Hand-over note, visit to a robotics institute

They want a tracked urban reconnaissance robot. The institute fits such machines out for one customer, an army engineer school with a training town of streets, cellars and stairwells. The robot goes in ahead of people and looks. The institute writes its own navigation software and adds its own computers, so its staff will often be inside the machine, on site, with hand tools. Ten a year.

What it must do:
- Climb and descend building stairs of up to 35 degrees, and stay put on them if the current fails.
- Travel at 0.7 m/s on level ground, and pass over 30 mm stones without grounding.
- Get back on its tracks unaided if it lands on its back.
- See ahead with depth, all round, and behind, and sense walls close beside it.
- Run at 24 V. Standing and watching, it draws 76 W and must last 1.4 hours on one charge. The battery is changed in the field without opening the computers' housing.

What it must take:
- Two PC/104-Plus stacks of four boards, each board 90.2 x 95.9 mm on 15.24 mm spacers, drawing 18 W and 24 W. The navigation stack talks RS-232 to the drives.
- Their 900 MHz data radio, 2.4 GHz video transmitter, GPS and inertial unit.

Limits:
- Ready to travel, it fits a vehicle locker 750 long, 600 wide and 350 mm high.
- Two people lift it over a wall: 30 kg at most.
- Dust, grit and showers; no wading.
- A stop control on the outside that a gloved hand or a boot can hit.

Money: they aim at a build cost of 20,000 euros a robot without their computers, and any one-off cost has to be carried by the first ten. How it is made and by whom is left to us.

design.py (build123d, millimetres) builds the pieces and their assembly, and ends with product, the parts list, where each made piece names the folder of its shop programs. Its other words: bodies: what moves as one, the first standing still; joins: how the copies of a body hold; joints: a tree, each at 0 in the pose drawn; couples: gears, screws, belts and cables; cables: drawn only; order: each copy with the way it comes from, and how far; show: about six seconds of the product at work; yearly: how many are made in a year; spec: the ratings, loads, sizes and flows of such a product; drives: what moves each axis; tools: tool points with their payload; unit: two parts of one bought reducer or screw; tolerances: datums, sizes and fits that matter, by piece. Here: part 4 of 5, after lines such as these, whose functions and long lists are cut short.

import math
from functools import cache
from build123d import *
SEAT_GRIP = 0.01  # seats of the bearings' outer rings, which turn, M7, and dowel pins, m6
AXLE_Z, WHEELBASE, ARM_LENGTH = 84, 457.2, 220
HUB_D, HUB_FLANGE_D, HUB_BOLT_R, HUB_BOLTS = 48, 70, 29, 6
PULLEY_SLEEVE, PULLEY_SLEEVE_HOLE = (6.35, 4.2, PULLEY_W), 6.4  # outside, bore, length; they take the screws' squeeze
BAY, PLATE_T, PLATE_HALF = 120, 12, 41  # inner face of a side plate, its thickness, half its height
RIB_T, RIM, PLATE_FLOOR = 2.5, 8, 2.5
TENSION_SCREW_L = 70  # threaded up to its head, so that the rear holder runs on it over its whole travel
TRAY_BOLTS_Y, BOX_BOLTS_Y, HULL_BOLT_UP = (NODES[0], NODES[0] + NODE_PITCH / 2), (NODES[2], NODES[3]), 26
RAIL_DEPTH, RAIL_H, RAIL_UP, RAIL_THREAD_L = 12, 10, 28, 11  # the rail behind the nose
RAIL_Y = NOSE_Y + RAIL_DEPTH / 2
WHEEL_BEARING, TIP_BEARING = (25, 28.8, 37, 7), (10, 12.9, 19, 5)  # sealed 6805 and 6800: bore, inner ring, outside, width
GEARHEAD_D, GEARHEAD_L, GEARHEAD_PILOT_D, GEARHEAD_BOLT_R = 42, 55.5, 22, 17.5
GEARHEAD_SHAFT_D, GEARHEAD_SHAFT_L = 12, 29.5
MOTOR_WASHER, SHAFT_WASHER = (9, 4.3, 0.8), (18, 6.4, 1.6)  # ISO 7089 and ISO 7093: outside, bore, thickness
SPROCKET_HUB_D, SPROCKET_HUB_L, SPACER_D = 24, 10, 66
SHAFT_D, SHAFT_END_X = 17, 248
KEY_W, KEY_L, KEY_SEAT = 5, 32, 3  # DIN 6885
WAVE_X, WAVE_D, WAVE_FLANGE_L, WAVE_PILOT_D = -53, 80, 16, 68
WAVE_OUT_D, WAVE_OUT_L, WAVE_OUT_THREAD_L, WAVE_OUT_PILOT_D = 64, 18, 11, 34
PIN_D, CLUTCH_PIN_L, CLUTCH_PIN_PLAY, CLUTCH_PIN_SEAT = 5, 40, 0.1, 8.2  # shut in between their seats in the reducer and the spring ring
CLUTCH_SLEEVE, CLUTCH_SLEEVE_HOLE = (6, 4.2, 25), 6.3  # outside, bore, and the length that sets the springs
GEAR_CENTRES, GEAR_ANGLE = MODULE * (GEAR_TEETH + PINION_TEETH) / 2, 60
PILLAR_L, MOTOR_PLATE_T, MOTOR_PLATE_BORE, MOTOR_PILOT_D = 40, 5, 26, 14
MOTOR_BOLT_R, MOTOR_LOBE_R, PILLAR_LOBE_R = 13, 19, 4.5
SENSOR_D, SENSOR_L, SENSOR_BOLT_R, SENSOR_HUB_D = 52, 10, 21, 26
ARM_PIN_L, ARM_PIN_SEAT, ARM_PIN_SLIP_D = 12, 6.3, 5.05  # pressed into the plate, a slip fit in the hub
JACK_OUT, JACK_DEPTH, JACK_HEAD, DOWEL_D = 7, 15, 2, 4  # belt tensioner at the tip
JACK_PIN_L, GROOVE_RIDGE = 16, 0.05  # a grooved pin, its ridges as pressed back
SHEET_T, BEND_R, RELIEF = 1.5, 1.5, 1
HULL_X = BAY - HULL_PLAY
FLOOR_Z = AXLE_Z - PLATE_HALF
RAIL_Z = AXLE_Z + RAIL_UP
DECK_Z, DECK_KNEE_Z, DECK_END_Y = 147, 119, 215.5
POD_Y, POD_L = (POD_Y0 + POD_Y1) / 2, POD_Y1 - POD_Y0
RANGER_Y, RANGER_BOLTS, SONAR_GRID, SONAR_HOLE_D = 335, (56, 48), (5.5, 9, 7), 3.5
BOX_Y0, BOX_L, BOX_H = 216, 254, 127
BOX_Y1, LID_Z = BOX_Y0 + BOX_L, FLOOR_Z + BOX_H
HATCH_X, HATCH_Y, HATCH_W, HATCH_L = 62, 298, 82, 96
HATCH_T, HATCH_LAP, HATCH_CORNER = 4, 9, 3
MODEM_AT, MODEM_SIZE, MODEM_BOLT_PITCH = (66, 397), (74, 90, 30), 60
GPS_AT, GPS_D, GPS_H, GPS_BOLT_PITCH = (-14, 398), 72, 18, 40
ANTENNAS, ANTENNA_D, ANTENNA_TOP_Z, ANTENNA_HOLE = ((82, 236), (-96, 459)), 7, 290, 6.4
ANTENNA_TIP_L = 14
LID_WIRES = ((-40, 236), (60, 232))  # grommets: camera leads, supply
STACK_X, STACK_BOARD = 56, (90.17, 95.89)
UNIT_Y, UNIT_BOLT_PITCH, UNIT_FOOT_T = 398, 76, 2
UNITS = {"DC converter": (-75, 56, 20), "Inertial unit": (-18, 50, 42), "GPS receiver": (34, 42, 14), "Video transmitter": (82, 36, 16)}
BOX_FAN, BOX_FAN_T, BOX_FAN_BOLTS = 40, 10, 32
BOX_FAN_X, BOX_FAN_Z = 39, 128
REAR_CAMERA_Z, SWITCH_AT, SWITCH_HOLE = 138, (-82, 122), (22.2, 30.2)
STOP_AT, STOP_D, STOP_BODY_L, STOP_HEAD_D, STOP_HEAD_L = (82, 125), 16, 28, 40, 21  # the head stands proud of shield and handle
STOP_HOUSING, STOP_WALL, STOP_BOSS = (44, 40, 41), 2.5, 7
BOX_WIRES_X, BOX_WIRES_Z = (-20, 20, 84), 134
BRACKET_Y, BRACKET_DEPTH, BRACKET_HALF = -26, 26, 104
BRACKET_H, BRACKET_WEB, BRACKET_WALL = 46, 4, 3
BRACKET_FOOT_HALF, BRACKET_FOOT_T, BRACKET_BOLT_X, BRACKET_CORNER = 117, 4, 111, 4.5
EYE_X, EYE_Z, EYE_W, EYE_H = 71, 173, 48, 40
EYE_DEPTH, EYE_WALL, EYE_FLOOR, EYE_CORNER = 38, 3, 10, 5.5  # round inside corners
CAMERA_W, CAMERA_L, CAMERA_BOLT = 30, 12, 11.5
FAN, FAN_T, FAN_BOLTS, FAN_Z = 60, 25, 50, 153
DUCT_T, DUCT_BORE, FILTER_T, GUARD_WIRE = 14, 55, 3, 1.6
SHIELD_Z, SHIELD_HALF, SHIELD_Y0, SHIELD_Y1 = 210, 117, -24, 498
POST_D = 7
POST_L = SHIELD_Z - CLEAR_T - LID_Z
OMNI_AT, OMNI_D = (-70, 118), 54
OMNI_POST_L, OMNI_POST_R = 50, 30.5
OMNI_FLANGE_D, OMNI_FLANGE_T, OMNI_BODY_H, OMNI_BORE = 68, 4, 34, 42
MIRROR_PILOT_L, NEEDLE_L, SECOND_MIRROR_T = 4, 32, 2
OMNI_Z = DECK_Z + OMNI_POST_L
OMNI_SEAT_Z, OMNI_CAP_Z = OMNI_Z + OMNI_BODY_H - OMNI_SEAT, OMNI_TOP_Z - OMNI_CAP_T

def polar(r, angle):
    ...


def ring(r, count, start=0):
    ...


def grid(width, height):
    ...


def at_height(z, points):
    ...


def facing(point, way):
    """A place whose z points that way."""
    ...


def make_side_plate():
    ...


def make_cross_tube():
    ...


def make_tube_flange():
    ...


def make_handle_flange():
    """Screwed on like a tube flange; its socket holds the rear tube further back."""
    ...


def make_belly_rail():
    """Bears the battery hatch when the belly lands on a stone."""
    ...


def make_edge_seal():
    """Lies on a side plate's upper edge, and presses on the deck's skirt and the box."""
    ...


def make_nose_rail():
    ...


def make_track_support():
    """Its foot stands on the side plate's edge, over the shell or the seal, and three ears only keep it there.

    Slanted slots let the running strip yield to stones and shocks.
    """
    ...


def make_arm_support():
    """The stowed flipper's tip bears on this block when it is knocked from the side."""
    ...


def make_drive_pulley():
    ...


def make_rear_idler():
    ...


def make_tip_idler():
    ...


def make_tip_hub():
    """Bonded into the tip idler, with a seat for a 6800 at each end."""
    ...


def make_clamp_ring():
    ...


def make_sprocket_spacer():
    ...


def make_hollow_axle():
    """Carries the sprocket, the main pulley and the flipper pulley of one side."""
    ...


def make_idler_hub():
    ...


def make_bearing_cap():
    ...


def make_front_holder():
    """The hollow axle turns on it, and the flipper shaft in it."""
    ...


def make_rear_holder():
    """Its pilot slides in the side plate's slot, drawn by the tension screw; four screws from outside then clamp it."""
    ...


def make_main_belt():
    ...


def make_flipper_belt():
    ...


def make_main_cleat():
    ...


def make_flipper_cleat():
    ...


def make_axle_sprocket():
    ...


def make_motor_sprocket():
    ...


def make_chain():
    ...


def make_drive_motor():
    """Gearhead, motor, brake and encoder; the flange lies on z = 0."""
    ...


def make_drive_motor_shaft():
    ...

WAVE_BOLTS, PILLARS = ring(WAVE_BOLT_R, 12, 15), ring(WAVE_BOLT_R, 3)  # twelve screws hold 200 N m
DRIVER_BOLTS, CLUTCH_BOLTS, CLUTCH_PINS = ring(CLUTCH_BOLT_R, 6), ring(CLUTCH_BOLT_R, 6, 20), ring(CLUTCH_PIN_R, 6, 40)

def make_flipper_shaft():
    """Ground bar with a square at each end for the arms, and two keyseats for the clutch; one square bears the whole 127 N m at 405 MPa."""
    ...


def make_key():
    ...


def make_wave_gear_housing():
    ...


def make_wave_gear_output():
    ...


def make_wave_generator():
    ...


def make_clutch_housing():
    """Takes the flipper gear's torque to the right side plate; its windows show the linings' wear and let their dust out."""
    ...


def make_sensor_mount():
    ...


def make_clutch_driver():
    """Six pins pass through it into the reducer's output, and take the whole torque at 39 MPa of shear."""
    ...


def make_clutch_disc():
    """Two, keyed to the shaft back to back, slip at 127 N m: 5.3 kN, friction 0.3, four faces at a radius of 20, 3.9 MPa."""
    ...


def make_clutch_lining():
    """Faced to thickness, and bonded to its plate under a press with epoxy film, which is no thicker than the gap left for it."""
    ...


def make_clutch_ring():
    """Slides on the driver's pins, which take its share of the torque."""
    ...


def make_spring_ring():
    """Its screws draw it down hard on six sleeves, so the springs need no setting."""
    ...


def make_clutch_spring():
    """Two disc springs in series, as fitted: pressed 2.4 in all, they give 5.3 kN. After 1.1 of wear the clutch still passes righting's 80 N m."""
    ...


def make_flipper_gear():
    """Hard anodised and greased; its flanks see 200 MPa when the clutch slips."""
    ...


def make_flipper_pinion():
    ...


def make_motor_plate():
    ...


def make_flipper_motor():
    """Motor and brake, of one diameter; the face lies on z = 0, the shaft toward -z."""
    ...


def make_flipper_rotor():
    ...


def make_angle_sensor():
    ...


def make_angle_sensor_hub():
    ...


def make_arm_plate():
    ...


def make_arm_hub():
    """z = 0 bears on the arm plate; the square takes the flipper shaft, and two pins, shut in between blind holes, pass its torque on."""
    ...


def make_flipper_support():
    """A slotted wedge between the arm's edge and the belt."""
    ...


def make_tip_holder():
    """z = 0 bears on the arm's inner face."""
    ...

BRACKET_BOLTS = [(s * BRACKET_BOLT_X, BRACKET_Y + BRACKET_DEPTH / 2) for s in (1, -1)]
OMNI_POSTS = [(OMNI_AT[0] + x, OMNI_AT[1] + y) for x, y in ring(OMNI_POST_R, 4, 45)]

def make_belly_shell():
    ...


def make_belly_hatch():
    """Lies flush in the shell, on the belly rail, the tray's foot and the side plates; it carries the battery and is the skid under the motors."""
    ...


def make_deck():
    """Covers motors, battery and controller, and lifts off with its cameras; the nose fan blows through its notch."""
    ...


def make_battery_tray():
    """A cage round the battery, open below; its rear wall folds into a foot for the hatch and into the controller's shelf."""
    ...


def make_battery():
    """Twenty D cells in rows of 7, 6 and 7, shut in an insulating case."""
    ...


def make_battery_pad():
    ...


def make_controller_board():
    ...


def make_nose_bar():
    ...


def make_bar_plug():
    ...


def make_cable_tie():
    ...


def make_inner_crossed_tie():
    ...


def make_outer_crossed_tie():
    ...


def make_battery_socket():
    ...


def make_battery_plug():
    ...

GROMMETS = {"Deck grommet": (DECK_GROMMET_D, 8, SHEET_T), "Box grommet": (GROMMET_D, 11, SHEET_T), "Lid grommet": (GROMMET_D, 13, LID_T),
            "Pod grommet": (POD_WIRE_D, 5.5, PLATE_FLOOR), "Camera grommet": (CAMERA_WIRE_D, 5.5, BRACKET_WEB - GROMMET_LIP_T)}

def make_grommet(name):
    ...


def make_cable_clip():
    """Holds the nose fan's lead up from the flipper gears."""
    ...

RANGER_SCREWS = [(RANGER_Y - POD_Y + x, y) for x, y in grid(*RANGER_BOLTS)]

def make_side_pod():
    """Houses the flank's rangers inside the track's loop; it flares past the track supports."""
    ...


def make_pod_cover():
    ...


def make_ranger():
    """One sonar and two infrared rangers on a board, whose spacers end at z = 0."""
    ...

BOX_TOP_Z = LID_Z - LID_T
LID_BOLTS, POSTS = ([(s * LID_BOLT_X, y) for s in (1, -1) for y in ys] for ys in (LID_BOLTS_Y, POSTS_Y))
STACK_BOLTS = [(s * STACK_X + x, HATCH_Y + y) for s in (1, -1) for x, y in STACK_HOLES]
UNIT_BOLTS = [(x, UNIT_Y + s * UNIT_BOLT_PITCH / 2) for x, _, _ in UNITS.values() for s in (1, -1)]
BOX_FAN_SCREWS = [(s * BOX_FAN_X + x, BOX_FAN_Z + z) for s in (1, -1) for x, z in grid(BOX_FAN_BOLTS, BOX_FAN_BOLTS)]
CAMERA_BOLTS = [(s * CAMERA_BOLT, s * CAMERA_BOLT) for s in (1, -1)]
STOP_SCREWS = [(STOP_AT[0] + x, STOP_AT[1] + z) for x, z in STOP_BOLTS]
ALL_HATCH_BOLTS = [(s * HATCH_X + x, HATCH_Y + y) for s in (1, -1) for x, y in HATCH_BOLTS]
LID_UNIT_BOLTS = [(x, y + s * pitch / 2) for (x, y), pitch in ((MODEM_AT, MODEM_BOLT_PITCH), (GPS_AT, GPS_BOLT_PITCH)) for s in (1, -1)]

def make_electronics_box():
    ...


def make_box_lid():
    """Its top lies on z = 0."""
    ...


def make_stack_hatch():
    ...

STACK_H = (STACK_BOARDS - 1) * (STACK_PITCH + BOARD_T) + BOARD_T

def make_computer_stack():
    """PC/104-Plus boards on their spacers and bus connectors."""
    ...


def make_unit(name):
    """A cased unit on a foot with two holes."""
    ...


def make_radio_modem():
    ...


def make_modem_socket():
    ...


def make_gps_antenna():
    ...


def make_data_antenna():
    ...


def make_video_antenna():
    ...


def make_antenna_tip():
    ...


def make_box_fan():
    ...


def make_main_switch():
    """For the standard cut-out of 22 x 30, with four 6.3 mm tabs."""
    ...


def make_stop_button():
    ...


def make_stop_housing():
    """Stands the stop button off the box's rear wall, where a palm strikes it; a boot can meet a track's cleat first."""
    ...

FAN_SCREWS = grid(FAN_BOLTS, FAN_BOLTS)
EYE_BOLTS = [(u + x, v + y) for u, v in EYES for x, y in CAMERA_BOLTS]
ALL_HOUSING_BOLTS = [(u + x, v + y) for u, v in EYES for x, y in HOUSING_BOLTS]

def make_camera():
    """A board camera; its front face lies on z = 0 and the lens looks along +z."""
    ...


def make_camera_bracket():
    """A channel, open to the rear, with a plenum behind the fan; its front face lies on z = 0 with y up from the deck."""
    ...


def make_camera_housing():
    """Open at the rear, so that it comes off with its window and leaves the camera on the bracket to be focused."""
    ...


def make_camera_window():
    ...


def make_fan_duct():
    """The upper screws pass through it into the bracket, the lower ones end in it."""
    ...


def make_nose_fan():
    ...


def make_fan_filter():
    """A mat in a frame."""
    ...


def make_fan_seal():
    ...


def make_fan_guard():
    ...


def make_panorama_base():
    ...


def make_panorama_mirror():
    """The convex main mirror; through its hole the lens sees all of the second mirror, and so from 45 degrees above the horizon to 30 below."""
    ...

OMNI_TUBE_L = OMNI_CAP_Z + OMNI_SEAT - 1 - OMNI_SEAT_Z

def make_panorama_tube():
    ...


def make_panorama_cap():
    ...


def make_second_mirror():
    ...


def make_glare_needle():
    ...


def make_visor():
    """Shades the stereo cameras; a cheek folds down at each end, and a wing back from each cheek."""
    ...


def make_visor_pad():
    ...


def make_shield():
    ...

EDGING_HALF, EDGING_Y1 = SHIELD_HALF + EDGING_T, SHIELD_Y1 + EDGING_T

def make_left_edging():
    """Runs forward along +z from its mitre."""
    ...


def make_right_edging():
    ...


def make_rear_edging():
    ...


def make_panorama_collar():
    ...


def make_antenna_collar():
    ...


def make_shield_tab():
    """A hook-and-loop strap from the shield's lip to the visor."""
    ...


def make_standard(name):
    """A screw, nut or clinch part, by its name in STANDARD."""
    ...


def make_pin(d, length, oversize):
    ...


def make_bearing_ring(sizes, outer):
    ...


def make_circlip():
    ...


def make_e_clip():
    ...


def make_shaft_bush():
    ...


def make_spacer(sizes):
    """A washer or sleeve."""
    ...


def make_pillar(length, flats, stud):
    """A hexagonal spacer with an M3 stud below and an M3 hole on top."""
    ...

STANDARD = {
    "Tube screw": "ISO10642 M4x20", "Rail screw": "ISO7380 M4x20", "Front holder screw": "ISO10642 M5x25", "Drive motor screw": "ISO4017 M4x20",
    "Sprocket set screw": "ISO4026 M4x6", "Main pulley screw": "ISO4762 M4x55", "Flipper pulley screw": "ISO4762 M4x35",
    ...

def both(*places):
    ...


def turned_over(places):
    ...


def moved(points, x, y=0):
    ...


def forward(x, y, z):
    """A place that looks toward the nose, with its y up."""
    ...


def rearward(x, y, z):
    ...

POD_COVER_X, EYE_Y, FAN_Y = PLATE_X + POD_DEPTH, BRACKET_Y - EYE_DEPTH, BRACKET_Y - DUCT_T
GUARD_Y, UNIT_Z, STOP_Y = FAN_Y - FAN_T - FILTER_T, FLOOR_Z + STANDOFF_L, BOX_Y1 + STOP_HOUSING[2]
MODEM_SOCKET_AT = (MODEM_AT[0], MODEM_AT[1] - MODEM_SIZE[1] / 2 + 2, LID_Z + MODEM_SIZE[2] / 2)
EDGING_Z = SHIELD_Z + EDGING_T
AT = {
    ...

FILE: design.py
    "Ranger screw": both(*at_height(POD_COVER_X + SHEET_T, moved(RANGER_SCREWS, POD_Y))),
    # electronics box
    "Electronics box": [Pos()],
    "Box side nut": turned_over([facing((s * (HULL_X - SHEET_T), y, AXLE_Z + up), (s, 0, 0)) for s in (1, -1) for y in BOX_BOLTS_Y
                                 for up in (HULL_BOLT_UP, -HULL_BOLT_UP)]),
    "Box screw": both(*[Pos(y, up, BAY + PLATE_FLOOR) for y in BOX_BOLTS_Y for up in (HULL_BOLT_UP, -HULL_BOLT_UP)]),
    "Box standoff": at_height(FLOOR_Z, STACK_BOLTS + UNIT_BOLTS),
    "Box grommet": [forward(x, BOX_Y0, BOX_WIRES_Z) for x in BOX_WIRES_X] + [forward(STOP_AT[0], BOX_Y1 - SHEET_T, STOP_AT[1])],
    "Navigation stack": [Pos(STACK_X, HATCH_Y, UNIT_Z)], "Vision stack": [Pos(-STACK_X, HATCH_Y, UNIT_Z)],
    "Stack screw": at_height(UNIT_Z + STACK_H, STACK_BOLTS),
    **{name: [Pos(x, UNIT_Y, UNIT_Z)] for name, (x, _, _) in UNITS.items()},
    "Unit screw": at_height(UNIT_Z + UNIT_FOOT_T, UNIT_BOLTS),
    "Box fan": [forward(s * BOX_FAN_X, BOX_Y1 - SHEET_T, BOX_FAN_Z) for s in (1, -1)],
    "Box fan screw": [rearward(x, BOX_Y1, z) for x, z in BOX_FAN_SCREWS],
    "Box fan nut": [forward(x, BOX_Y1 - SHEET_T - BOX_FAN_T, z) for x, z in BOX_FAN_SCREWS],
    "Rear camera": [rearward(0, BOX_Y1 - SHEET_T, REAR_CAMERA_Z) * Rot(0, 0, 90)],
    "Rear camera screw": [rearward(x, BOX_Y1, REAR_CAMERA_Z + z) for x, z in CAMERA_BOLTS],
    "Rear camera nut": [forward(x, BOX_Y1 - SHEET_T - CAMERA_L, REAR_CAMERA_Z + z) for x, z in CAMERA_BOLTS],
    "Main switch": [rearward(SWITCH_AT[0], BOX_Y1, SWITCH_AT[1])],
    "Stop housing": [rearward(STOP_AT[0], BOX_Y1, STOP_AT[1])],
    "Stop housing screw": [forward(x, BOX_Y1 - SHEET_T, z) for x, z in STOP_SCREWS],
    "Stop button": [rearward(STOP_AT[0], STOP_Y, STOP_AT[1])],
    "Stop button nut": [forward(STOP_AT[0], STOP_Y - STOP_WALL, STOP_AT[1])],
    "Box lid": [Pos(0, 0, LID_Z)],
    "Lid nut": turned_over(at_height(BOX_TOP_Z - SHEET_T, sorted(LID_BOLTS + POSTS, reverse=True))),
    "Lid screw": at_height(LID_Z, LID_BOLTS),
    "Lid grommet": at_height(LID_Z, LID_WIRES),
    "Stack hatch": [Pos(s * HATCH_X, HATCH_Y, LID_Z) for s in (1, -1)],
    "Hatch screw": at_height(LID_Z + HATCH_T, ALL_HATCH_BOLTS),
    "Radio modem": at_height(LID_Z, [MODEM_AT]), "Modem socket": [forward(*MODEM_SOCKET_AT)], "GPS antenna": at_height(LID_Z, [GPS_AT]),
    "Lid unit screw": turned_over(at_height(BOX_TOP_Z, LID_UNIT_BOLTS)),
    "Data antenna": at_height(LID_Z, ANTENNAS[:1]), "Video antenna": at_height(LID_Z, ANTENNAS[1:]),
    "Antenna tip": at_height(ANTENNA_TOP_Z - ANTENNA_TIP_L, ANTENNAS[1:]),
    "Antenna nut": turned_over(at_height(BOX_TOP_Z, ANTENNAS)),
    # cameras and nose fan
    "Camera bracket": [forward(0, BRACKET_Y, DECK_Z)],
    "Bracket nut": turned_over(at_height(DECK_Z - SHEET_T, BRACKET_BOLTS)),
    "Bracket screw": at_height(DECK_Z + BRACKET_FOOT_T, BRACKET_BOLTS),
    "Camera housing": [forward(s * EYE_X, BRACKET_Y, EYE_Z) for s in (1, -1)],
    "Stereo camera": [forward(s * EYE_X, BRACKET_Y - CAMERA_L, EYE_Z) for s in (1, -1)],
    "Stereo camera screw": [forward(x, BRACKET_Y - CAMERA_L, DECK_Z + z) for x, z in EYE_BOLTS],
    "Camera housing screw": [rearward(x, BRACKET_Y + BRACKET_WEB, DECK_Z + z) for x, z in ALL_HOUSING_BOLTS],
    "Camera grommet": [rearward(s * EYE_X, BRACKET_Y + BRACKET_WEB, EYE_Z) for s in (1, -1)],
    "Camera window": [forward(s * EYE_X, EYE_Y, EYE_Z) for s in (1, -1)],
    "Fan duct": [forward(0, BRACKET_Y, FAN_Z)], "Nose fan": [forward(0, FAN_Y, FAN_Z)], "Fan filter": [forward(0, FAN_Y - FAN_T, FAN_Z)],
    "Fan guard": [forward(0, GUARD_Y, FAN_Z)], "Fan seal": [Pos(0, RAIL_Y, RAIL_Z + RAIL_H / 2)],
    "Upper fan screw": [forward(x, GUARD_Y - GUARD_WIRE, FAN_Z + z) for x, z in FAN_SCREWS if z > 0],
    "Lower fan screw": [forward(x, GUARD_Y - GUARD_WIRE, FAN_Z + z) for x, z in FAN_SCREWS if z < 0],
    "Panorama post": at_height(DECK_Z, OMNI_POSTS),

    "Panorama screw": at_height(OMNI_Z + OMNI_FLANGE_T, OMNI_POSTS),
    "Panorama base": at_height(OMNI_Z, [OMNI_AT]), "Panorama camera": at_height(OMNI_Z, [OMNI_AT]),
    "Panorama camera screw": turned_over(at_height(OMNI_Z - CAMERA_L, moved(CAMERA_BOLTS, *OMNI_AT))),
    "Panorama mirror": at_height(OMNI_SEAT_Z, [OMNI_AT]), "Panorama tube": at_height(OMNI_SEAT_Z, [OMNI_AT]),
    "Panorama cap": at_height(OMNI_CAP_Z, [OMNI_AT]),
    "Second mirror": at_height(OMNI_SEAT_Z + OMNI_TUBE_L, [OMNI_AT]),
    "Glare needle": at_height(OMNI_SEAT_Z + OMNI_TUBE_L - SECOND_MIRROR_T, [OMNI_AT]),
    # visor and shield
    "Visor": [Pos()], "Shield": [Pos()], "Shield tab": [Pos()],
    "Visor pad": [Pos(s * EYE_X, BRACKET_Y - EYE_DEPTH / 2, EYE_Z + EYE_H / 2) for s in (1, -1)],
    "Shield post": at_height(LID_Z, POSTS),
    "Shield screw": at_height(EDGING_Z, POSTS),
    "Left edging": [forward(EDGING_HALF, EDGING_Y1, EDGING_Z)], "Right edging": [rearward(-EDGING_HALF, EDGING_Y1, EDGING_Z)],
    "Rear edging": [Pos(0, EDGING_Y1, EDGING_Z) * Plane.YZ.location],
    "Panorama collar": at_height(SHIELD_Z, [OMNI_AT]), "Antenna collar": at_height(SHIELD_Z, ANTENNAS),
}

if __name__ == "__main__":
    assembly = Compound(children=[
        *[at * make_side_plate() for at in AT["Side plate"]],  # Side plate
        *[at * make_cross_tube() for at in AT["Cross tube"]],  # Cross tube
        *[at * make_tube_flange() for at in AT["Tube flange"]],  # Tube flange
        *[at * make_handle_flange() for at in AT["Handle flange"]],  # Handle flange
        *[at * make_standard("Tube screw") for at in AT["Tube screw"]],  # Tube screw
        AT["Nose rail"][0] * make_nose_rail(),  # Nose rail-1
        AT["Belly rail"][0] * make_belly_rail(),  # Belly rail-1
        *[at * make_standard("Rail screw") for at in AT["Rail screw"]],  # Rail screw
        *[at * make_edge_seal() for at in AT["Edge seal"]],  # Edge seal
        *[at * make_track_support() for at in AT["Track support"]],  # Track support
        *[at * make_standard("Support screw") for at in AT["Support screw"]],  # Support screw
        *[at * make_arm_support() for at in AT["Arm support"]],  # Arm support
        *[at * make_standard("Arm support screw") for at in AT["Arm support screw"]],  # Arm support screw
        *[at * make_front_holder() for at in AT["Front holder"]],  # Front holder
        *[at * make_standard("Front holder screw") for at in AT["Front holder screw"]],  # Front holder screw
        *[at * make_shaft_bush() for at in AT["Shaft bush"]],  # Shaft bush
        *[at * make_bearing_ring(WHEEL_BEARING, False) for at in AT["Axle bearing inner"]],  # Axle bearing inner
        *[at * make_bearing_ring(WHEEL_BEARING, True) for at in AT["Axle bearing outer"]],  # Axle bearing outer
        *[at * make_circlip() for at in AT["Axle circlip"]],  # Axle circlip
        *[at * make_hollow_axle() for at in AT["Hollow axle"]],  # Hollow axle
        *[at * make_axle_sprocket() for at in AT["Axle sprocket"]],  # Axle sprocket
        *[at * make_sprocket_spacer() for at in AT["Sprocket spacer"]],  # Sprocket spacer
        *[at * make_drive_pulley() for at in AT["Drive pulley"]],  # Drive pulley
        *[at * make_spacer(PULLEY_SLEEVE) for at in AT["Pulley sleeve"]],  # Pulley sleeve
        *[at * make_clamp_ring() for at in AT["Clamp ring"]],  # Clamp ring
        *[at * make_standard("Main pulley screw") for at in AT["Main pulley screw"]],  # Main pulley screw
        *[at * make_standard("Flipper pulley screw") for at in AT["Flipper pulley screw"]],  # Flipper pulley screw
        *[at * make_drive_motor() for at in AT["Drive motor"]],  # Drive motor
        *[at * make_drive_motor_shaft() for at in AT["Drive motor shaft"]],  # Drive motor shaft
        *[at * make_spacer(MOTOR_WASHER) for at in AT["Drive motor washer"]],  # Drive motor washer
        *[at * make_standard("Drive motor screw") for at in AT["Drive motor screw"]],  # Drive motor screw
        *[at * make_motor_sprocket() for at in AT["Motor sprocket"]],  # Motor sprocket
        *[at * make_standard("Sprocket set screw") for at in AT["Sprocket set screw"]],  # Sprocket set screw
        *[at * make_chain() for at in AT["Chain"]],  # Chain
        *[at * make_rear_holder() for at in AT["Rear holder"]],  # Rear holder
        *[at * make_standard("Rear holder screw") for at in AT["Rear holder screw"]],  # Rear holder screw
        *[at * make_standard("Rear holder nut") for at in AT["Rear holder nut"]],  # Rear holder nut
        *[at * make_standard("Tension screw") for at in AT["Tension screw"]],  # Tension screw
        *[at * make_bearing_ring(WHEEL_BEARING, False) for at in AT["Idler bearing inner"]],  # Idler bearing inner
        *[at * make_bearing_ring(WHEEL_BEARING, True) for at in AT["Idler bearing outer"]],  # Idler bearing outer
        *[at * make_circlip() for at in AT["Idler circlip"]],  # Idler circlip
        *[at * make_idler_hub() for at in AT["Idler hub"]],  # Idler hub
        *[at * make_rear_idler() for at in AT["Rear idler"]],  # Rear idler
        *[at * make_standard("Idler screw") for at in AT["Idler screw"]],  # Idler screw
        *[at * make_bearing_cap() for at in AT["Bearing cap"]],  # Bearing cap
        *[at * make_standard("Cap screw") for at in AT["Cap screw"]],  # Cap screw
        *[at * make_main_belt() for at in AT["Main belt"]],  # Main belt
        *[at * make_main_cleat() for at in AT["Main cleat"]],  # Main cleat
        *[at * make_flipper_belt() for at in AT["Flipper belt"]],  # Flipper belt
        *[at * make_flipper_cleat() for at in AT["Flipper cleat"]],  # Flipper cleat
        AT["Flipper shaft"][0] * make_flipper_shaft(),  # Flipper shaft-1
        *[at * make_key() for at in AT["Key"]],  # Key
        AT["Wave gear housing"][0] * make_wave_gear_housing(),  # Wave gear housing-1
        AT["Wave gear output"][0] * make_wave_gear_output(),  # Wave gear output-1
        AT["Wave generator"][0] * make_wave_generator(),  # Wave generator-1
        *[at * make_standard("Wave gear screw") for at in AT["Wave gear screw"]],  # Wave gear screw
        AT["Clutch housing"][0] * make_clutch_housing(),  # Clutch housing-1
        AT["Clutch driver"][0] * make_clutch_driver(),  # Clutch driver-1
        *[at * make_standard("Driver screw") for at in AT["Driver screw"]],  # Driver screw
        *[at * make_clutch_lining() for at in AT["Clutch lining"]],  # Clutch lining
        *[at * make_clutch_disc() for at in AT["Clutch disc"]],  # Clutch disc
        *[at * make_clutch_ring() for at in AT["Clutch ring"]],  # Clutch ring
        *[at * make_pin(PIN_D, CLUTCH_PIN_L, SEAT_GRIP) for at in AT["Clutch pin"]],  # Clutch pin
        *[at * make_spacer(CLUTCH_SLEEVE) for at in AT["Clutch sleeve"]],  # Clutch sleeve
        AT["Clutch spring"][0] * make_clutch_spring(),  # Clutch spring-1
        AT["Spring ring"][0] * make_spring_ring(),  # Spring ring-1
        *[at * make_standard("Clutch screw") for at in AT["Clutch screw"]],  # Clutch screw
        AT["Flipper gear"][0] * make_flipper_gear(),  # Flipper gear-1
        AT["Gear set screw"][0] * make_standard("Gear set screw"),  # Gear set screw-1
        AT["Flipper pinion"][0] * make_flipper_pinion(),  # Flipper pinion-1
        AT["Pinion set screw"][0] * make_standard("Pinion set screw"),  # Pinion set screw-1
        *[at * make_pillar(PILLAR_L, 5.5, 6) for at in AT["Motor pillar"]],  # Motor pillar
        AT["Motor plate"][0] * make_motor_plate(),  # Motor plate-1
        *[at * make_standard("Motor plate screw") for at in AT["Motor plate screw"]],  # Motor plate screw
        AT["Flipper motor"][0] * make_flipper_motor(),  # Flipper motor-1
        AT["Flipper rotor"][0] * make_flipper_rotor(),  # Flipper rotor-1
        *[at * make_standard("Flipper motor screw") for at in AT["Flipper motor screw"]],  # Flipper motor screw
        AT["Sensor mount"][0] * make_sensor_mount(),  # Sensor mount-1
        AT["Angle sensor"][0] * make_angle_sensor(),  # Angle sensor-1
        AT["Angle sensor hub"][0] * make_angle_sensor_hub(),  # Angle sensor hub-1
        *[at * make_standard("Sensor screw") for at in AT["Sensor screw"]],  # Sensor screw
        AT["Sensor set screw"][0] * make_standard("Sensor set screw"),  # Sensor set screw-1
        *[at * make_arm_plate() for at in AT["Arm plate"]],  # Arm plate
        *[at * make_arm_hub() for at in AT["Arm hub"]],  # Arm hub
        *[at * make_pin(PIN_D, ARM_PIN_L, SEAT_GRIP) for at in AT["Arm pin"]],  # Arm pin
        *[at * make_standard("Arm screw") for at in AT["Arm screw"]],  # Arm screw
        *[at * make_spacer(SHAFT_WASHER) for at in AT["Shaft washer"]],  # Shaft washer
        *[at * make_standard("Shaft screw") for at in AT["Shaft screw"]],  # Shaft screw
        *[at * make_flipper_support() for at in AT["Flipper support"]],  # Flipper support
        *[at * make_standard("Wedge screw") for at in AT["Wedge screw"]],  # Wedge screw
        *[at * make_tip_holder() for at in AT["Tip holder"]],  # Tip holder
        *[at * make_standard("Tip screw") for at in AT["Tip screw"]],  # Tip screw
        *[at * make_standard("Jack screw") for at in AT["Jack screw"]],  # Jack screw
        *[at * make_pin(DOWEL_D, JACK_PIN_L, GROOVE_RIDGE) for at in AT["Jack pin"]],  # Jack pin
        *[at * make_tip_idler() for at in AT["Tip idler"]],  # Tip idler
        *[at * make_tip_hub() for at in AT["Tip hub"]],  # Tip hub
        *[at * make_bearing_ring(TIP_BEARING, False) for at in AT["Tip bearing inner"]],  # Tip bearing inner
        *[at * make_bearing_ring(TIP_BEARING, True) for at in AT["Tip bearing outer"]],  # Tip bearing outer
        *[at * make_e_clip() for at in AT["Tip clip"]],  # Tip clip
        AT["Belly shell"][0] * make_belly_shell(),  # Belly shell-1
        AT["Belly hatch"][0] * make_belly_hatch(),  # Belly hatch-1
        *[at * make_standard("Belly hatch nut") for at in AT["Belly hatch nut"]],  # Belly hatch nut
        *[at * make_standard("Belly hatch screw") for at in AT["Belly hatch screw"]],  # Belly hatch screw
        AT["Deck"][0] * make_deck(),  # Deck-1
        AT["Battery tray"][0] * make_battery_tray(),  # Battery tray-1
        *[at * make_standard("Shell screw") for at in AT["Shell screw"]],  # Shell screw
        *[at * make_standard("Nose screw") for at in AT["Nose screw"]],  # Nose screw
        *[at * make_standard("Tray nut") for at in AT["Tray nut"]],  # Tray nut
        *[at * make_standard("Tray stud") for at in AT["Tray stud"]],  # Tray stud
        *[at * make_standard("Deck side nut") for at in AT["Deck side nut"]],  # Deck side nut
        *[at * make_standard("Deck screw") for at in AT["Deck screw"]],  # Deck screw
        *[at * make_standard("Deck nut") for at in AT["Deck nut"]],  # Deck nut
        AT["Deck grommet"][0] * make_grommet("Deck grommet"),  # Deck grommet-1
        *[at * make_cable_clip() for at in AT["Cable clip"]],  # Cable clip
        AT["Battery"][0] * make_battery(),  # Battery-1
        *[at * make_battery_pad() for at in AT["Battery pad"]],  # Battery pad
        AT["Pack socket"][0] * make_battery_socket(),  # Pack socket-1
        AT["Pack plug"][0] * make_battery_plug(),  # Pack plug-1
        *[at * make_standard("Pack socket screw") for at in AT["Pack socket screw"]],  # Pack socket screw
        AT["Battery socket"][0] * make_battery_socket(),  # Battery socket-1
        AT["Battery plug"][0] * make_battery_plug(),  # Battery plug-1
        *[at * make_standard("Socket screw") for at in AT["Socket screw"]],  # Socket screw
        AT["Controller board"][0] * make_controller_board(),  # Controller board-1
        *[at * make_standard("Board standoff") for at in AT["Board standoff"]],  # Board standoff
        *[at * make_standard("Board screw") for at in AT["Board screw"]],  # Board screw
        AT["Nose bar"][0] * make_nose_bar(),  # Nose bar-1
        *[at * make_bar_plug() for at in AT["Bar plug"]],  # Bar plug
        AT["Inner crossed tie"][0] * make_inner_crossed_tie(),  # Inner crossed tie-1
        AT["Outer crossed tie"][0] * make_outer_crossed_tie(),  # Outer crossed tie-1
        *[at * make_cable_tie() for at in AT["Cable tie"]],  # Cable tie
        *[at * make_side_pod() for at in AT["Side pod"]],  # Side pod
        *[at * make_grommet("Pod grommet") for at in AT["Pod grommet"]],  # Pod grommet
        *[at * make_standard("Pod screw") for at in AT["Pod screw"]],  # Pod screw
        *[at * make_pod_cover() for at in AT["Pod cover"]],  # Pod cover
        *[at * make_standard("Pod cover screw") for at in AT["Pod cover screw"]],  # Pod cover screw
        *[at * make_ranger() for at in AT["Ranger"]],  # Ranger
        *[at * make_standard("Ranger screw") for at in AT["Ranger screw"]],  # Ranger screw
        AT["Electronics box"][0] * make_electronics_box(),  # Electronics box-1
        *[at * make_standard("Box side nut") for at in AT["Box side nut"]],  # Box side nut
        *[at * make_standard("Box screw") for at in AT["Box screw"]],  # Box screw
        *[at * make_standard("Box standoff") for at in AT["Box standoff"]],  # Box standoff
        *[at * make_grommet("Box grommet") for at in AT["Box grommet"]],  # Box grommet
        AT["Navigation stack"][0] * make_computer_stack(),  # Navigation stack-1
        AT["Vision stack"][0] * make_computer_stack(),  # Vision stack-1
        *[at * make_standard("Stack screw") for at in AT["Stack screw"]],  # Stack screw
        AT["DC converter"][0] * make_unit("DC converter"),  # DC converter-1
        AT["Inertial unit"][0] * make_unit("Inertial unit"),  # Inertial unit-1
        AT["GPS receiver"][0] * make_unit("GPS receiver"),  # GPS receiver-1
        AT["Video transmitter"][0] * make_unit("Video transmitter"),  # Video transmitter-1
        *[at * make_standard("Unit screw") for at in AT["Unit screw"]],  # Unit screw
        *[at * make_box_fan() for at in AT["Box fan"]],  # Box fan
        *[at * make_standard("Box fan screw") for at in AT["Box fan screw"]],  # Box fan screw
        *[at * make_standard("Box fan nut") for at in AT["Box fan nut"]],  # Box fan nut
        AT["Rear camera"][0] * make_camera(),  # Rear camera-1
        *[at * make_standard("Rear camera screw") for at in AT["Rear camera screw"]],  # Rear camera screw
        *[at * make_standard("Rear camera nut") for at in AT["Rear camera nut"]],  # Rear camera nut
        AT["Main switch"][0] * make_main_switch(),  # Main switch-1
        AT["Stop housing"][0] * make_stop_housing(),  # Stop housing-1
        *[at * make_standard("Stop housing screw") for at in AT["Stop housing screw"]],  # Stop housing screw
        AT["Stop button"][0] * make_stop_button(),  # Stop button-1
        AT["Stop button nut"][0] * make_standard("Stop button nut"),  # Stop button nut-1
        AT["Box lid"][0] * make_box_lid(),  # Box lid-1
        *[at * make_standard("Lid nut") for at in AT["Lid nut"]],  # Lid nut
        *[at * make_standard("Lid screw") for at in AT["Lid screw"]],  # Lid screw
        *[at * make_grommet("Lid grommet") for at in AT["Lid grommet"]],  # Lid grommet
        *[at * make_stack_hatch() for at in AT["Stack hatch"]],  # Stack hatch
        *[at * make_standard("Hatch screw") for at in AT["Hatch screw"]],  # Hatch screw
        AT["Radio modem"][0] * make_radio_modem(),  # Radio modem-1
        AT["Modem socket"][0] * make_modem_socket(),  # Modem socket-1
        AT["GPS antenna"][0] * make_gps_antenna(),  # GPS antenna-1
        *[at * make_standard("Lid unit screw") for at in AT["Lid unit screw"]],  # Lid unit screw
        AT["Data antenna"][0] * make_data_antenna(),  # Data antenna-1
        AT["Video antenna"][0] * make_video_antenna(),  # Video antenna-1
        AT["Antenna tip"][0] * make_antenna_tip(),  # Antenna tip-1
        *[at * make_standard("Antenna nut") for at in AT["Antenna nut"]],  # Antenna nut
        AT["Camera bracket"][0] * make_camera_bracket(),  # Camera bracket-1
        *[at * make_standard("Bracket nut") for at in AT["Bracket nut"]],  # Bracket nut
        *[at * make_standard("Bracket screw") for at in AT["Bracket screw"]],  # Bracket screw
        *[at * make_camera_housing() for at in AT["Camera housing"]],  # Camera housing
        *[at * make_camera() for at in AT["Stereo camera"]],  # Stereo camera
        *[at * make_standard("Stereo camera screw") for at in AT["Stereo camera screw"]],  # Stereo camera screw
        *[at * make_standard("Camera housing screw") for at in AT["Camera housing screw"]],  # Camera housing screw
        *[at * make_grommet("Camera grommet") for at in AT["Camera grommet"]],  # Camera grommet
        *[at * make_camera_window() for at in AT["Camera window"]],  # Camera window
        AT["Fan duct"][0] * make_fan_duct(),  # Fan duct-1
        AT["Nose fan"][0] * make_nose_fan(),  # Nose fan-1
        AT["Fan filter"][0] * make_fan_filter(),  # Fan filter-1
        AT["Fan seal"][0] * make_fan_seal(),  # Fan seal-1
        AT["Fan guard"][0] * make_fan_guard(),  # Fan guard-1
        *[at * make_standard("Upper fan screw") for at in AT["Upper fan screw"]],  # Upper fan screw
        *[at * make_standard("Lower fan screw") for at in AT["Lower fan screw"]],  # Lower fan screw
        *[at * make_pillar(OMNI_POST_L, 6, 6) for at in AT["Panorama post"]],  # Panorama post
        *[at * make_standard("Panorama screw") for at in AT["Panorama screw"]],  # Panorama screw
        AT["Panorama base"][0] * make_panorama_base(),  # Panorama base-1
        AT["Panorama camera"][0] * make_camera(),  # Panorama camera-1
        *[at * make_standard("Panorama camera screw") for at in AT["Panorama camera screw"]],  # Panorama camera screw
        AT["Panorama mirror"][0] * make_panorama_mirror(),  # Panorama mirror-1
        AT["Panorama tube"][0] * make_panorama_tube(),  # Panorama tube-1
        AT["Panorama cap"][0] * make_panorama_cap(),  # Panorama cap-1
        AT["Second mirror"][0] * make_second_mirror(),  # Second mirror-1
        AT["Glare needle"][0] * make_glare_needle(),  # Glare needle-1
        AT["Visor"][0] * make_visor(),  # Visor-1
        AT["Shield"][0] * make_shield(),  # Shield-1
        AT["Shield tab"][0] * make_shield_tab(),  # Shield tab-1
        *[at * make_visor_pad() for at in AT["Visor pad"]],  # Visor pad
        *[at * make_pillar(POST_L, POST_D, 8) for at in AT["Shield post"]],  # Shield post
        *[at * make_standard("Shield screw") for at in AT["Shield screw"]],  # Shield screw
        AT["Left edging"][0] * make_left_edging(),  # Left edging-1
        AT["Right edging"][0] * make_right_edging(),  # Right edging-1
        AT["Rear edging"][0] * make_rear_edging(),  # Rear edging-1
        AT["Panorama collar"][0] * make_panorama_collar(),  # Panorama collar-1
        *[at * make_antenna_collar() for at in AT["Antenna collar"]],  # Antenna collar
    ])


# ================================================================ the product
SIDES = {"left": 1, "right": -1}
UP, DOWN, FORE, AFT, LEFT, RIGHT = [0, 0, 1], [0, 0, -1], [0, -1, 0], [0, 1, 0], [1, 0, 0], [-1, 0, 0]
BLACK, GOLD, WHITE, RUBBER = "#1b1b1e anodised", "#c9a227 anodised", "white paint", "#1d1d20 plastic"
AL, AL_HARD, AL_SHEET, STEEL = "aluminium 6061-T6", "aluminium 7075-T6", "aluminium 5052-H32", "stainless steel 303"
TOUGH_STEEL = "alloy steel 42CrMo4"  # bar that is bought quenched and tempered (+QT, yield 750 MPa) and cut as sold
URETHANE = "TPU"  # cast polyurethane: 75 Shore D in wheels and supports, 80 Shore A in belts and cleats

MADE = {
    "Side plate": (AL, BLACK), "Cross tube": (AL, BLACK), "Tube flange": (AL, BLACK), "Nose rail": (AL, BLACK),
    "Track support": (URETHANE, RUBBER), "Flipper support": (URETHANE, RUBBER), "Arm support": ("acetal (POM)", "black plastic"),
    "Drive pulley": (URETHANE, RUBBER), "Rear idler": (URETHANE, RUBBER), "Tip idler": (URETHANE, RUBBER),
    "Main cleat": (URETHANE, "#4a2a26 plastic"), "Flipper cleat": (URETHANE, "#4a2a26 plastic"),
    "Front holder": (AL_HARD, BLACK), "Rear holder": (AL_HARD, BLACK), "Tip holder": (AL_HARD, BLACK), "Hollow axle": (AL_HARD, BLACK),
    "Idler hub": (AL_HARD, BLACK), "Tip hub": (AL, BLACK), "Clamp ring": (AL_SHEET, BLACK), "Sprocket spacer": (AL, BLACK),
    "Flipper shaft": (TOUGH_STEEL, "blackened steel"), "Clutch housing": (AL, "aluminium"), "Sensor mount": (AL, "aluminium"),
    "Clutch driver": (TOUGH_STEEL, "blackened steel"), "Clutch disc": (TOUGH_STEEL, "blackened steel"),
    "Clutch ring": (TOUGH_STEEL, "blackened steel"), "Clutch lining": ("phenolic laminate", "#6b4423 plastic"),
    "Flipper gear": (AL_HARD, "aluminium"), "Flipper pinion": (STEEL, "stainless steel"), "Motor plate": (AL, "aluminium"),
    "Arm plate": (AL_HARD, BLACK), "Arm hub": (TOUGH_STEEL, "blackened steel"),
    "Belly shell": ("PC", "black plastic"), "Deck": (AL_SHEET, BLACK), "Battery tray": (AL_SHEET, "aluminium"),
    "Battery pad": ("foam", "dark grey plastic"),
    "Controller board": ("FR4", "green plastic"), "Nose bar": ("PVC", "#8c959d plastic"),
    "Side pod": ("PA12", "black plastic"), "Pod cover": (AL_SHEET, "#2e2622 paint"),
    "Electronics box": (AL_SHEET, WHITE), "Box lid": (AL, WHITE), "Stack hatch": (AL, GOLD),
    "Camera bracket": (AL, GOLD), "Camera housing": (AL, GOLD), "Camera window": ("acrylic", "clear"), "Fan duct": ("acetal (POM)", "black plastic"),
    "Panorama base": (AL, BLACK), "Panorama mirror": (AL, "chrome"), "Panorama tube": ("acrylic", "clear"), "Panorama cap": (AL, BLACK),
    "Visor": ("PC", "clear"), "Shield": ("PC", "clear"), "Left edging": ("PVC", "white plastic"), "Right edging": ("PVC", "white plastic"),
    "Rear edging": ("PVC", "white plastic"),
    "Panorama collar": ("rubber EPDM", "dark grey rubber"), "Antenna collar": ("rubber EPDM", "black rubber"),
    "Handle flange": (AL, BLACK), "Belly rail": (AL, BLACK), "Belly hatch": (AL_SHEET, BLACK), "Bearing cap": (AL_SHEET, BLACK),
    "Spring ring": (TOUGH_STEEL, "blackened steel"), "Edge seal": ("rubber EPDM", "black rubber"), "Fan seal": ("foam", "black plastic"),
    "Stop housing": ("PA12", "#e0b81c plastic"), "Bar plug": ("PA12", "#4a4f55 plastic"),
}


def tapped(d, points, z0, z1):
    return [{"male": False, "d": d, "pitch": {2.5: 0.45, 3: 0.5, 4: 0.7}[d], "from": [x, y, z0], "to": [x, y, z1]} for x, y in points]


def stud(d, pitch, z0, z1):
    return [{"male": True, "d": d, "pitch": pitch, "from": [0, 0, z0], "to": [0, 0, z1]}]


def bought(name, finish, material, grams=None, **more):
    return {"bought": name, "finish": finish, "material": material, **({"grams": grams} if grams else {}), **more}


def pillar(length, stud_length, finish, material):
    return bought(f"hexagonal spacer M3 x {length:g}, male-female", finish, material,
                  threads=stud(3, 0.5, 0, -stud_length) + tapped(3, [(0, 0)], length, length - 10))


GEARMOTOR = "brushed rare-earth DC gear motor 24 V 90 W, 38 x 90, 56 mN m/A, 15:1, with spring-applied brake 0.4 N m and 500-line encoder"
FLIPPER_MOTOR = "brushed DC motor 24 V 90 W, 35 x 71, 52 mN m/A, with spring-applied brake 0.4 N m"
WAVE_GEAR = "hollow-shaft high-torque strain wave reducer size 20, 160:1, with cross-roller bearing"
MODEM = "radio modem 900 MHz 115 kb/s 12 V 3 W"
ANGLE_SENSOR = "hollow-shaft absolute angle encoder 5 V, bore 17"
CONNECTOR = "keyed two-pole battery connector 45 A"
CAMERA = dict(finish="black plastic", material="ABS", grams=35)

BOUGHT = {
    **{name: {"bought": standard} for name, standard in STANDARD.items()},
    **{name: {"bought": STANDARD[name], "finish": "stainless steel"}
       for name in ("Arm screw", "Tip screw", "Upper fan screw", "Lower fan screw", "Ranger screw", "Shield screw", "Hatch screw",
                    "Nose screw", "Idler screw", "Cap screw", "Pod cover screw", "Belly hatch screw")},
    **{f"{place} bearing {race}": {"bought": f"BEARING {size}"} for place, size in (("Axle", 6805), ("Idler", 6805), ("Tip", 6800))
       for race in ("inner", "outer")},
    **{name: bought("circlip DIN 471 25 x 1.2", "blackened steel", "spring steel", flexible=True) for name in ("Axle circlip", "Idler circlip")},
    "Tension screw": bought(f"fully threaded socket cap screw M4 x {TENSION_SCREW_L}", "blackened steel", "alloy steel 42CrMo4",
                            threads=stud(4, 0.7, 0, -TENSION_SCREW_L)),
    "Tip clip": {"bought": "DIN6799 8"},
    "Shaft bush": bought("flanged polymer bush 17 x 19 x 12", "dark grey plastic", "acetal (POM)"),
    "Drive motor washer": {"bought": "ISO7089 M4"},
    "Pulley sleeve": bought("round spacer {:g} x {:g} x {:g}".format(*PULLEY_SLEEVE), "aluminium", AL),
    "Clutch sleeve": bought("round spacer {:g} x {:g} x {:g}".format(*CLUTCH_SLEEVE), "stainless steel", STEEL),
    "Shaft washer": bought("large washer ISO 7093 6", "blackened steel", "mild steel S235"),
    "Clutch pin": bought(f"hardened dowel pin ISO 8734 {PIN_D} x {CLUTCH_PIN_L}", "steel", "bearing steel 100Cr6"),
    "Arm pin": bought(f"hardened dowel pin ISO 8734 {PIN_D} x {ARM_PIN_L}", "steel", "bearing steel 100Cr6"),
    "Jack pin": bought(f"grooved pin ISO 8740 {DOWEL_D} x {JACK_PIN_L}", "stainless steel", STEEL),
    "Clutch spring": bought("two disc springs DIN 2093 B 50, in series", "blackened steel", "spring steel"),
    "Key": bought(f"parallel key DIN 6885 A {KEY_W} x {KEY_W} x {KEY_L}", "steel", "steel C45"),
    "Main belt": bought("endless corded polyurethane timing belt 540 H 300 with V-rib, punched", RUBBER, URETHANE, 430),
    "Flipper belt": bought("endless corded polyurethane timing belt 300 H 200 with V-rib", RUBBER, URETHANE, 170),
    "Chain": bought("roller chain ANSI 25, 48 links", "blackened steel", "steel C45", 42),
    "Axle sprocket": bought("plate sprocket ANSI 25, 37 teeth, bored 48", "steel", "steel C45"),
    "Motor sprocket": bought("sprocket ANSI 25, 17 teeth, bore 12 with keyway", "steel", "steel C45",
                             threads=[{"male": False, "d": 4, "pitch": 0.7, "from": [0, SPROCKET_HUB_D / 2, -SPROCKET_HUB_L / 2 - 1],
                                       "to": [0, GEARHEAD_SHAFT_D / 2, -SPROCKET_HUB_L / 2 - 1]}]),
    "Drive motor": bought(GEARMOTOR, "steel", "steel C45", 1000, threads=tapped(4, ring(GEARHEAD_BOLT_R, 4, 45), 0, -10)),
    "Drive motor shaft": bought(GEARMOTOR, "steel", "steel C45", 45),
    "Flipper motor": bought(FLIPPER_MOTOR, "steel", "steel C45", 430, threads=tapped(2.5, ring(MOTOR_BOLT_R, 3), 0, 6)),
    "Flipper rotor": bought(FLIPPER_MOTOR, "steel", "steel C45", 5),
    "Wave gear housing": bought(WAVE_GEAR, "steel", "steel C45", 540, threads=tapped(3, PILLARS, WAVE_FLANGE_L, WAVE_FLANGE_L - 8)),
    "Wave gear output": bought(WAVE_GEAR, "steel", "steel C45", 480, threads=tapped(3, DRIVER_BOLTS, -WAVE_OUT_L, WAVE_OUT_THREAD_L - WAVE_OUT_L)),
    "Wave generator": bought(WAVE_GEAR, "steel", "steel C45", 130),
    "Angle sensor": bought(ANGLE_SENSOR, "black plastic", "PA6-GF30", 35),
    "Angle sensor hub": bought(ANGLE_SENSOR, "aluminium", AL, 15,
                               threads=[{"male": False, "d": 3, "pitch": 0.5, "from": [0, SENSOR_HUB_D / 2, -3.5], "to": [0, SHAFT_D / 2, -3.5]}]),
    "Motor pillar": pillar(PILLAR_L, 6, "stainless steel", STEEL), "Panorama post": pillar(OMNI_POST_L, 6, "aluminium", AL),
    "Shield post": pillar(POST_L, 8, "brass", "brass C360"),
    "Battery": bought("NiCd battery pack 24 V 5 Ah, 20 D cells in a case, with 40 A fuse and thermal cut-out", "#27408b plastic", "ABS", 3000),
    **{name: bought(CONNECTOR, "#e4e0d2 plastic", "PC", 10) for name in ("Battery socket", "Battery plug", "Pack socket", "Pack plug")},
    **{name: bought("slit rubber grommet {:g} x {:g} x {:g}".format(*sizes), "black rubber", "rubber EPDM") for name, sizes in GROMMETS.items()},
    "Cable clip": bought("self-adhesive cable clip 3 mm", "black plastic", "PA6"),
    **{name: bought("cable tie 4.8 x 200", "black plastic", "PA6", flexible=True)
       for name in ("Cable tie", "Inner crossed tie", "Outer crossed tie")},
    "Ranger": bought("ranging module 5 V, one sonar and two infrared sensors", "#9a8f70 plastic", "FR4", 45,
                     threads=tapped(3, grid(*RANGER_BOLTS), 0, -9)),
    "Navigation stack": bought("PC/104-Plus navigation computer 166 MHz with flash disk, serial and Ethernet boards, 5 V 18 W", "green plastic",
                               "FR4", 430),
    "Vision stack": bought("PC/104-Plus vision computer 233 MHz with flash disk, frame grabbers and Ethernet, 5 V 24 W", "green plastic", "FR4", 430),
    "DC converter": bought("DC-DC converter 24 V to 5 V and 12 V, 100 W, fused", BLACK, AL, 170),
    "Inertial unit": bought("three-axis gyro, accelerometer and compass unit 12 V 3 W", GOLD, AL, 260),
    "GPS receiver": bought("differential GPS receiver 5 V 2 W", "aluminium", AL, 70),
    "Video transmitter": bought("video transmitter 2.4 GHz 12 V 4 W", "aluminium", AL, 60),
    "Radio modem": bought(MODEM, GOLD, AL, 190, threads=tapped(3, [(0, s * MODEM_BOLT_PITCH / 2) for s in (1, -1)], 0, 8)),
    "Modem socket": bought(MODEM, "dark grey plastic", "PBT-GF30", 10),
    "GPS antenna": bought("GPS patch antenna 72 mm", "white plastic", "ASA", 90,
                          threads=tapped(3, [(0, s * GPS_BOLT_PITCH / 2) for s in (1, -1)], 0, 8)),
    "Data antenna": bought("rod antenna 900 MHz, bulkhead", "black plastic", "PA6", 18, threads=stud(6, 0.75, 0, -10)),
    "Video antenna": bought("rod antenna 2.4 GHz, bulkhead, with end cap", "black plastic", "PA6", 16, threads=stud(6, 0.75, 0, -10)),
    "Antenna tip": bought("rod antenna 2.4 GHz, bulkhead, with end cap", "white plastic", "PA6", 1),
    "Box fan": bought("fan 40 x 10, 12 V 1 W", "black plastic", "PBT-GF30", 16),
    "Nose fan": bought("fan 60 x 25, 24 V 2 W", "black plastic", "PBT-GF30", 60),
    "Fan filter": bought("fan filter 60, a mat in a frame", "#8a7c68 plastic", "PA6", 6),
    "Fan guard": bought("wire fan guard 60", "black paint", "mild steel S235", 12),
    "Main switch": bought("snap-in rocker switch 30 x 22, two-pole, 24 V 35 A", "black plastic", "PA6", 15),
    "Stop button": bought("latching emergency stop button 16 mm, mushroom 40, two normally closed contacts, 24 V 2 A", "red plastic", "PA6", 28,
                          threads=stud(16, 1, 0, -12)),
    "Stereo camera": {"bought": "CCD board camera 12 V 1.5 W, lens 97 x 74 degrees", **CAMERA},
    "Rear camera": {"bought": "CCD board camera 12 V 1.5 W, lens 97 x 74 degrees", **CAMERA},
    "Panorama camera": {"bought": "CCD board camera 12 V 1.5 W, lens for the panoramic mirrors", **CAMERA},
    "Second mirror": bought("front-surface mirror 25 x 2", "chrome", "glass"),
    "Glare needle": bought("glare needle for a panoramic mirror, 4 x 32", "black plastic", "ABS"),
    "Visor pad": bought("self-adhesive hook-and-loop pad 34 x 26", "white plastic", "fabric", 1),
    "Shield tab": bought("self-adhesive hook-and-loop strap 34 wide", "black plastic", "fabric", 1, flexible=True),
}


def every(*names):
    return [f"{name}-{k + 1}" for name in names for k in range(len(AT[name]))]


def of(s, *names):
    """The copies on the left (1) or the right (-1)."""
    return [copy for name in names for k, copy in enumerate(every(name)) if (k < len(AT[name]) / 2) == (s > 0)]


def joined(how, name, host):
    """Each copy of name to its host, shared out in turn among the host's copies."""
    copies, hosts = every(name), every(host)
    return [[copy, hosts[k * len(hosts) // len(copies)], how] for k, copy in enumerate(copies)]


def put(copies, way=None, travel=None, **more):
    copies = every(copies) if isinstance(copies, str) and copies[0] != "@" else [copies] if isinstance(copies, str) else copies
    return {"put": copies, **({"from": way, "travel": travel} if way else {}), **more}


def group(name, *steps):
    return {"group": name, "steps": list(steps)}


def hinge(name, on, y, up=0):
    return {"name": name, "type": "hinge", "on": on, "moves": name, "at": [0, y, AXLE_Z + up], "axis": LEFT}


def bearing(s, place, k):
    return [of(s, f"{place} bearing {race}")[k] for race in ("inner", "outer")]


def bench_work(side, s):
    """The groups of one side that are built on the bench."""
    out, inward = [s, 0, 0], [-s, 0, 0]
    return [
        group(f"{side} wall", put(of(s, "Side plate")), put(of(s, "Drive motor", "Drive motor shaft"), inward, 40),
              put(of(s, "Drive motor washer"), out, 40), put(of(s, "Drive motor screw"), out, 40),
              put(of(s, "Arm support"), out, 20), put(of(s, "Arm support screw"), out, 90), put(of(s, "Edge seal"), UP, 20),
              *[put(every("Pack socket", "Pack plug"), inward, 20), put("Pack socket screw", inward, 25)] * (s > 0)),
        group(f"{side} holder", put(of(s, "Front holder")), put(of(s, "Shaft bush"), out, 20)),
        group(f"{side} wheels", put(of(s, "Hollow axle")), put(bearing(s, "Axle", 0), inward, 20), put(bearing(s, "Axle", 1), out, 20),
              put(of(s, "Drive pulley")[:1], inward, 50), put(of(s, "Pulley sleeve")[:HUB_BOLTS], inward, 50),
              put(of(s, "Sprocket spacer"), inward, 30), put(of(s, "Axle sprocket"), inward, 20), put(of(s, "Main pulley screw"), inward, 65),
              put(of(s, "Drive pulley")[1:], out, 30), put(of(s, "Pulley sleeve")[HUB_BOLTS:], out, 30),
              put(of(s, "Clamp ring")[:1], out, 20), put(of(s, "Flipper pulley screw"), out, 45)),
        group(f"{side} rear wheel", put(of(s, "Idler hub")), put(bearing(s, "Idler", 0), inward, 20), put(bearing(s, "Idler", 1), out, 20),
              put(of(s, "Rear idler"), out, 35), put(of(s, "Clamp ring")[1:], out, 20), put(of(s, "Idler screw"), out, 45),
              put(of(s, "Bearing cap"), out, 20), put(of(s, "Cap screw"), out, 20)),
        group(f"{side} main track", put(of(s, "Main belt")), put(of(s, "Main cleat"), out, 90)),
        group(f"{side} flipper track", put(of(s, "Flipper belt")), put(of(s, "Flipper cleat"), out, 60)),
        group(f"{side} tip wheel", put(of(s, "Tip idler")), put(of(s, "Tip hub"), out, 30),
              put(bearing(s, "Tip", 0), inward, 20), put(bearing(s, "Tip", 1), out, 20)),
        group(f"{side} tip", put(of(s, "Tip holder")), put(of(s, "Jack screw"), FORE, 20), put(f"@{side} tip wheel", inward, 40),
              put(of(s, "Tip clip"), FORE, 30)),
        group(f"{side} arm", put(of(s, "Arm plate")), put(of(s, "Arm pin"), inward, 20), put(of(s, "Arm hub"), inward, 20),
              put(of(s, "Arm screw"), out, 25), put(of(s, "Jack pin"), inward, 25),
              put(of(s, "Flipper support"), inward, 20), put(of(s, "Wedge screw"), inward, 25)),
        group(f"{side} ranger", put(of(s, "Pod cover")), put(of(s, "Ranger"), inward, 20), put(of(s, "Ranger screw"), out, 20)),
    ]


def running_gear(side, s):
    # The chain is closed with a link, its motor slid forward. With the idler slid forward too, the main belt is 13 mm longer than its way
    # over the pulley's rim, and slides on; it isn't wound
    out = [s, 0, 0]
    return [put(of(s, "Track support"), out, 110), put(of(s, "Support screw"), out, 110),
            put(of(s, "Motor sprocket"), out, 130), put(of(s, "Sprocket set screw"), [0, 0, s], 60), put(f"@{side} wheels", out, 130),
            put(of(s, "Axle circlip"), out, 40),
            put(of(s, "Chain"), in_place="wound"), put(of(s, "Rear holder"), out, 130),
            put(of(s, "Rear holder screw"), out, 130), put(of(s, "Rear holder nut"), path=[[-40 * s, 0, 0], [0, -45, 0], [0, 0, 100]]),
            put(of(s, "Tension screw"), AFT, 70),
            put(f"@{side} rear wheel", out, 100), put(of(s, "Idler circlip"), out, 70), put(f"@{side} main track", in_place="wound")]


def pod_work(side, s):
    out = [s, 0, 0]
    return [put(of(s, "Box screw", "Pod grommet"), out, 140), put(of(s, "Side pod"), out, 130), put(of(s, "Pod screw"), out, 130),
            put(f"@{side} ranger", out, 80), put(of(s, "Pod cover screw"), out, 70)]


def flipper_work(side, s):
    # The belt is hung slack over its pulley, the tip wheel goes in where the loop is wide and draws it out, and the arm comes last.
    out = [s, 0, 0]
    return [put(f"@{side} flipper track", in_place="wound"), put(f"@{side} tip", path=[[0, -60, 0], [70 * s, 0, 0]]),
            put(f"@{side} arm", out, 60), put(of(s, "Shaft washer"), out, 20), put(of(s, "Shaft screw"), out, 25), put(of(s, "Tip screw"), out, 25)]


def clinched(name, travel=15):
    """Nuts or studs that are pressed in from inside both side walls."""
    return [put(of(s, name), [-s, 0, 0], travel) for s in SIDES.values()]

MESH = [0, *polar(1, GEAR_ANGLE)]
ORDER = [
    *[step for side, s in SIDES.items() for step in bench_work(side, s)],
    group("wave gear", put(every("Wave gear housing", "Wave gear output", "Wave generator")), put("Clutch driver", RIGHT, 20),
          put("Driver screw", RIGHT, 20), put("Clutch pin", RIGHT, 40), put(["Clutch lining-1"], RIGHT, 30)),
    group("middle ring", put(["Clutch ring-1"]), put(["Clutch lining-2"], LEFT, 20), put(["Clutch lining-3"], RIGHT, 20)),
    group("pressure ring", put(["Clutch ring-2"]), put(["Clutch lining-4"], LEFT, 20)),
    group("flipper motor", put("Motor plate"), put(every("Flipper motor", "Flipper rotor"), LEFT, 35), put("Flipper motor screw", RIGHT, 35),
          put("Flipper pinion", RIGHT, 30), put("Pinion set screw", MESH, 30)),
    group("flipper drive", put("Flipper shaft"), put(["Key-1"], AFT, 20), put(["Key-2"], FORE, 20), put(["Clutch disc-1"], RIGHT, 190),
          put("@wave gear", LEFT, 355), put("@middle ring", RIGHT, 180), put(["Clutch disc-2"], RIGHT, 180), put("@pressure ring", RIGHT, 170),
          put("Clutch sleeve", RIGHT, 180), put("Clutch spring", RIGHT, 170), put("Spring ring", RIGHT, 170), put("Clutch screw", RIGHT, 190),
          put("Clutch housing", RIGHT, 210), put("Wave gear screw", LEFT, 330), put("Flipper gear", LEFT, 290),
          put("Gear set screw", MESH, 30), put("Motor pillar", LEFT, 310), put("@flipper motor", LEFT, 290), put("Motor plate screw", LEFT, 270)),
    group("angle sensor", put("Sensor mount"), put(every("Angle sensor", "Angle sensor hub"), RIGHT, 20), put("Sensor screw", RIGHT, 30)),
    *[group(f"tube {k}", put([f"Cross tube-{k}"]), put(of(1, flange), LEFT, 25), put(of(-1, flange), RIGHT, 25))
      for k, flange in ((1, "Tube flange"), (2, "Handle flange"))],
    group("tray", put("Battery tray"), *clinched("Tray stud"), put("Board standoff", DOWN, 12), put("Belly hatch nut", UP, 12)),
    group("nose bar", put("Nose bar"), put(of(1, "Bar plug"), LEFT, 20), put(of(-1, "Bar plug"), RIGHT, 20)),
    group("stop", put("Stop housing"), put("Stop button", AFT, 35), put("Stop button nut", FORE, 50)),
    group("box", put("Electronics box"), *clinched("Box side nut"),
          *[put(of(s, "Lid nut"), path=[[0, 0, -5], [-25 * s, 0, 0], [0, 0, 30]]) for s in SIDES.values()],
          put("Box standoff", DOWN, 20), put("Box grommet", FORE, 15), put("@stop", AFT, 20), put("Stop housing screw", FORE, 20),
          put(every("Navigation stack", "Vision stack", *UNITS), UP, 130), put("Stack screw", UP, 130), put("Unit screw", UP, 130),
          put("Box fan", FORE, 20), put("Box fan screw", AFT, 25), put("Box fan nut", FORE, 15),
          put("Rear camera", FORE, 25), put("Rear camera screw", AFT, 30), put("Rear camera nut", FORE, 15),
          put("Main switch", AFT, 35)),
    group("lid", put("Box lid"), put("Lid grommet", UP, 15), put("Stack hatch", UP, 15), put("Hatch screw", UP, 20),
          put(every("Radio modem", "Modem socket", "GPS antenna"), UP, 20), put("Lid unit screw", DOWN, 20),
          put("Data antenna", UP, 50), put(every("Video antenna", "Antenna tip"), UP, 50), put("Antenna nut", DOWN, 20)),
    *[group(f"{side} hood", put(of(s, "Camera housing")), put(of(s, "Camera window"), FORE, 20)) for side, s in SIDES.items()],
    group("stereo head", put("Camera bracket"), put("Camera grommet", AFT, 35), put("Stereo camera", FORE, 20), put("Stereo camera screw", FORE, 40),
          *[put(f"@{side} hood", FORE, 45) for side in SIDES], put("Camera housing screw", AFT, 45),
          put("Fan duct", FORE, 50), put("Nose fan", FORE, 40), put("Fan filter", FORE, 20), put("Fan guard", FORE, 20),
          put(every("Upper fan screw", "Lower fan screw"), FORE, 60)),
    group("panorama cap", put("Panorama cap"), put("Second mirror", DOWN, 15), put("Glare needle", DOWN, 15)),
    group("panorama", put("Panorama base"), put("Panorama camera", DOWN, 25), put("Panorama camera screw", DOWN, 25), put("Panorama mirror", UP, 20),
          put("Panorama tube", UP, 30), put("@panorama cap", UP, 45)),
    group("deck", put("Deck"), *clinched("Deck side nut"), put(every("Deck nut", "Bracket nut"), DOWN, 50), put("Battery pad", DOWN, 50),
          put("Cable clip", DOWN, 50), put("Deck grommet", UP, 15),
          put("Battery socket", UP, 20), put("Socket screw", UP, 25), put("Battery plug", FORE, 15), put("@stereo head", UP, 40),
          put("Bracket screw", UP, 60),
          put("Panorama post", UP, 60), put("@panorama", UP, 30), put("Panorama screw", UP, 110)),
    group("shield", put("Shield"), put("Rear edging", UP, 25), put(every("Left edging", "Right edging"), UP, 25),
          put(every("Panorama collar", "Antenna collar"), UP, 15)),
    # frame, with the flipper shaft captive
    put("@right wall"), put("@flipper drive", LEFT, 290), put("@right holder", RIGHT, 135), put(of(-1, "Front holder screw"), RIGHT, 150),
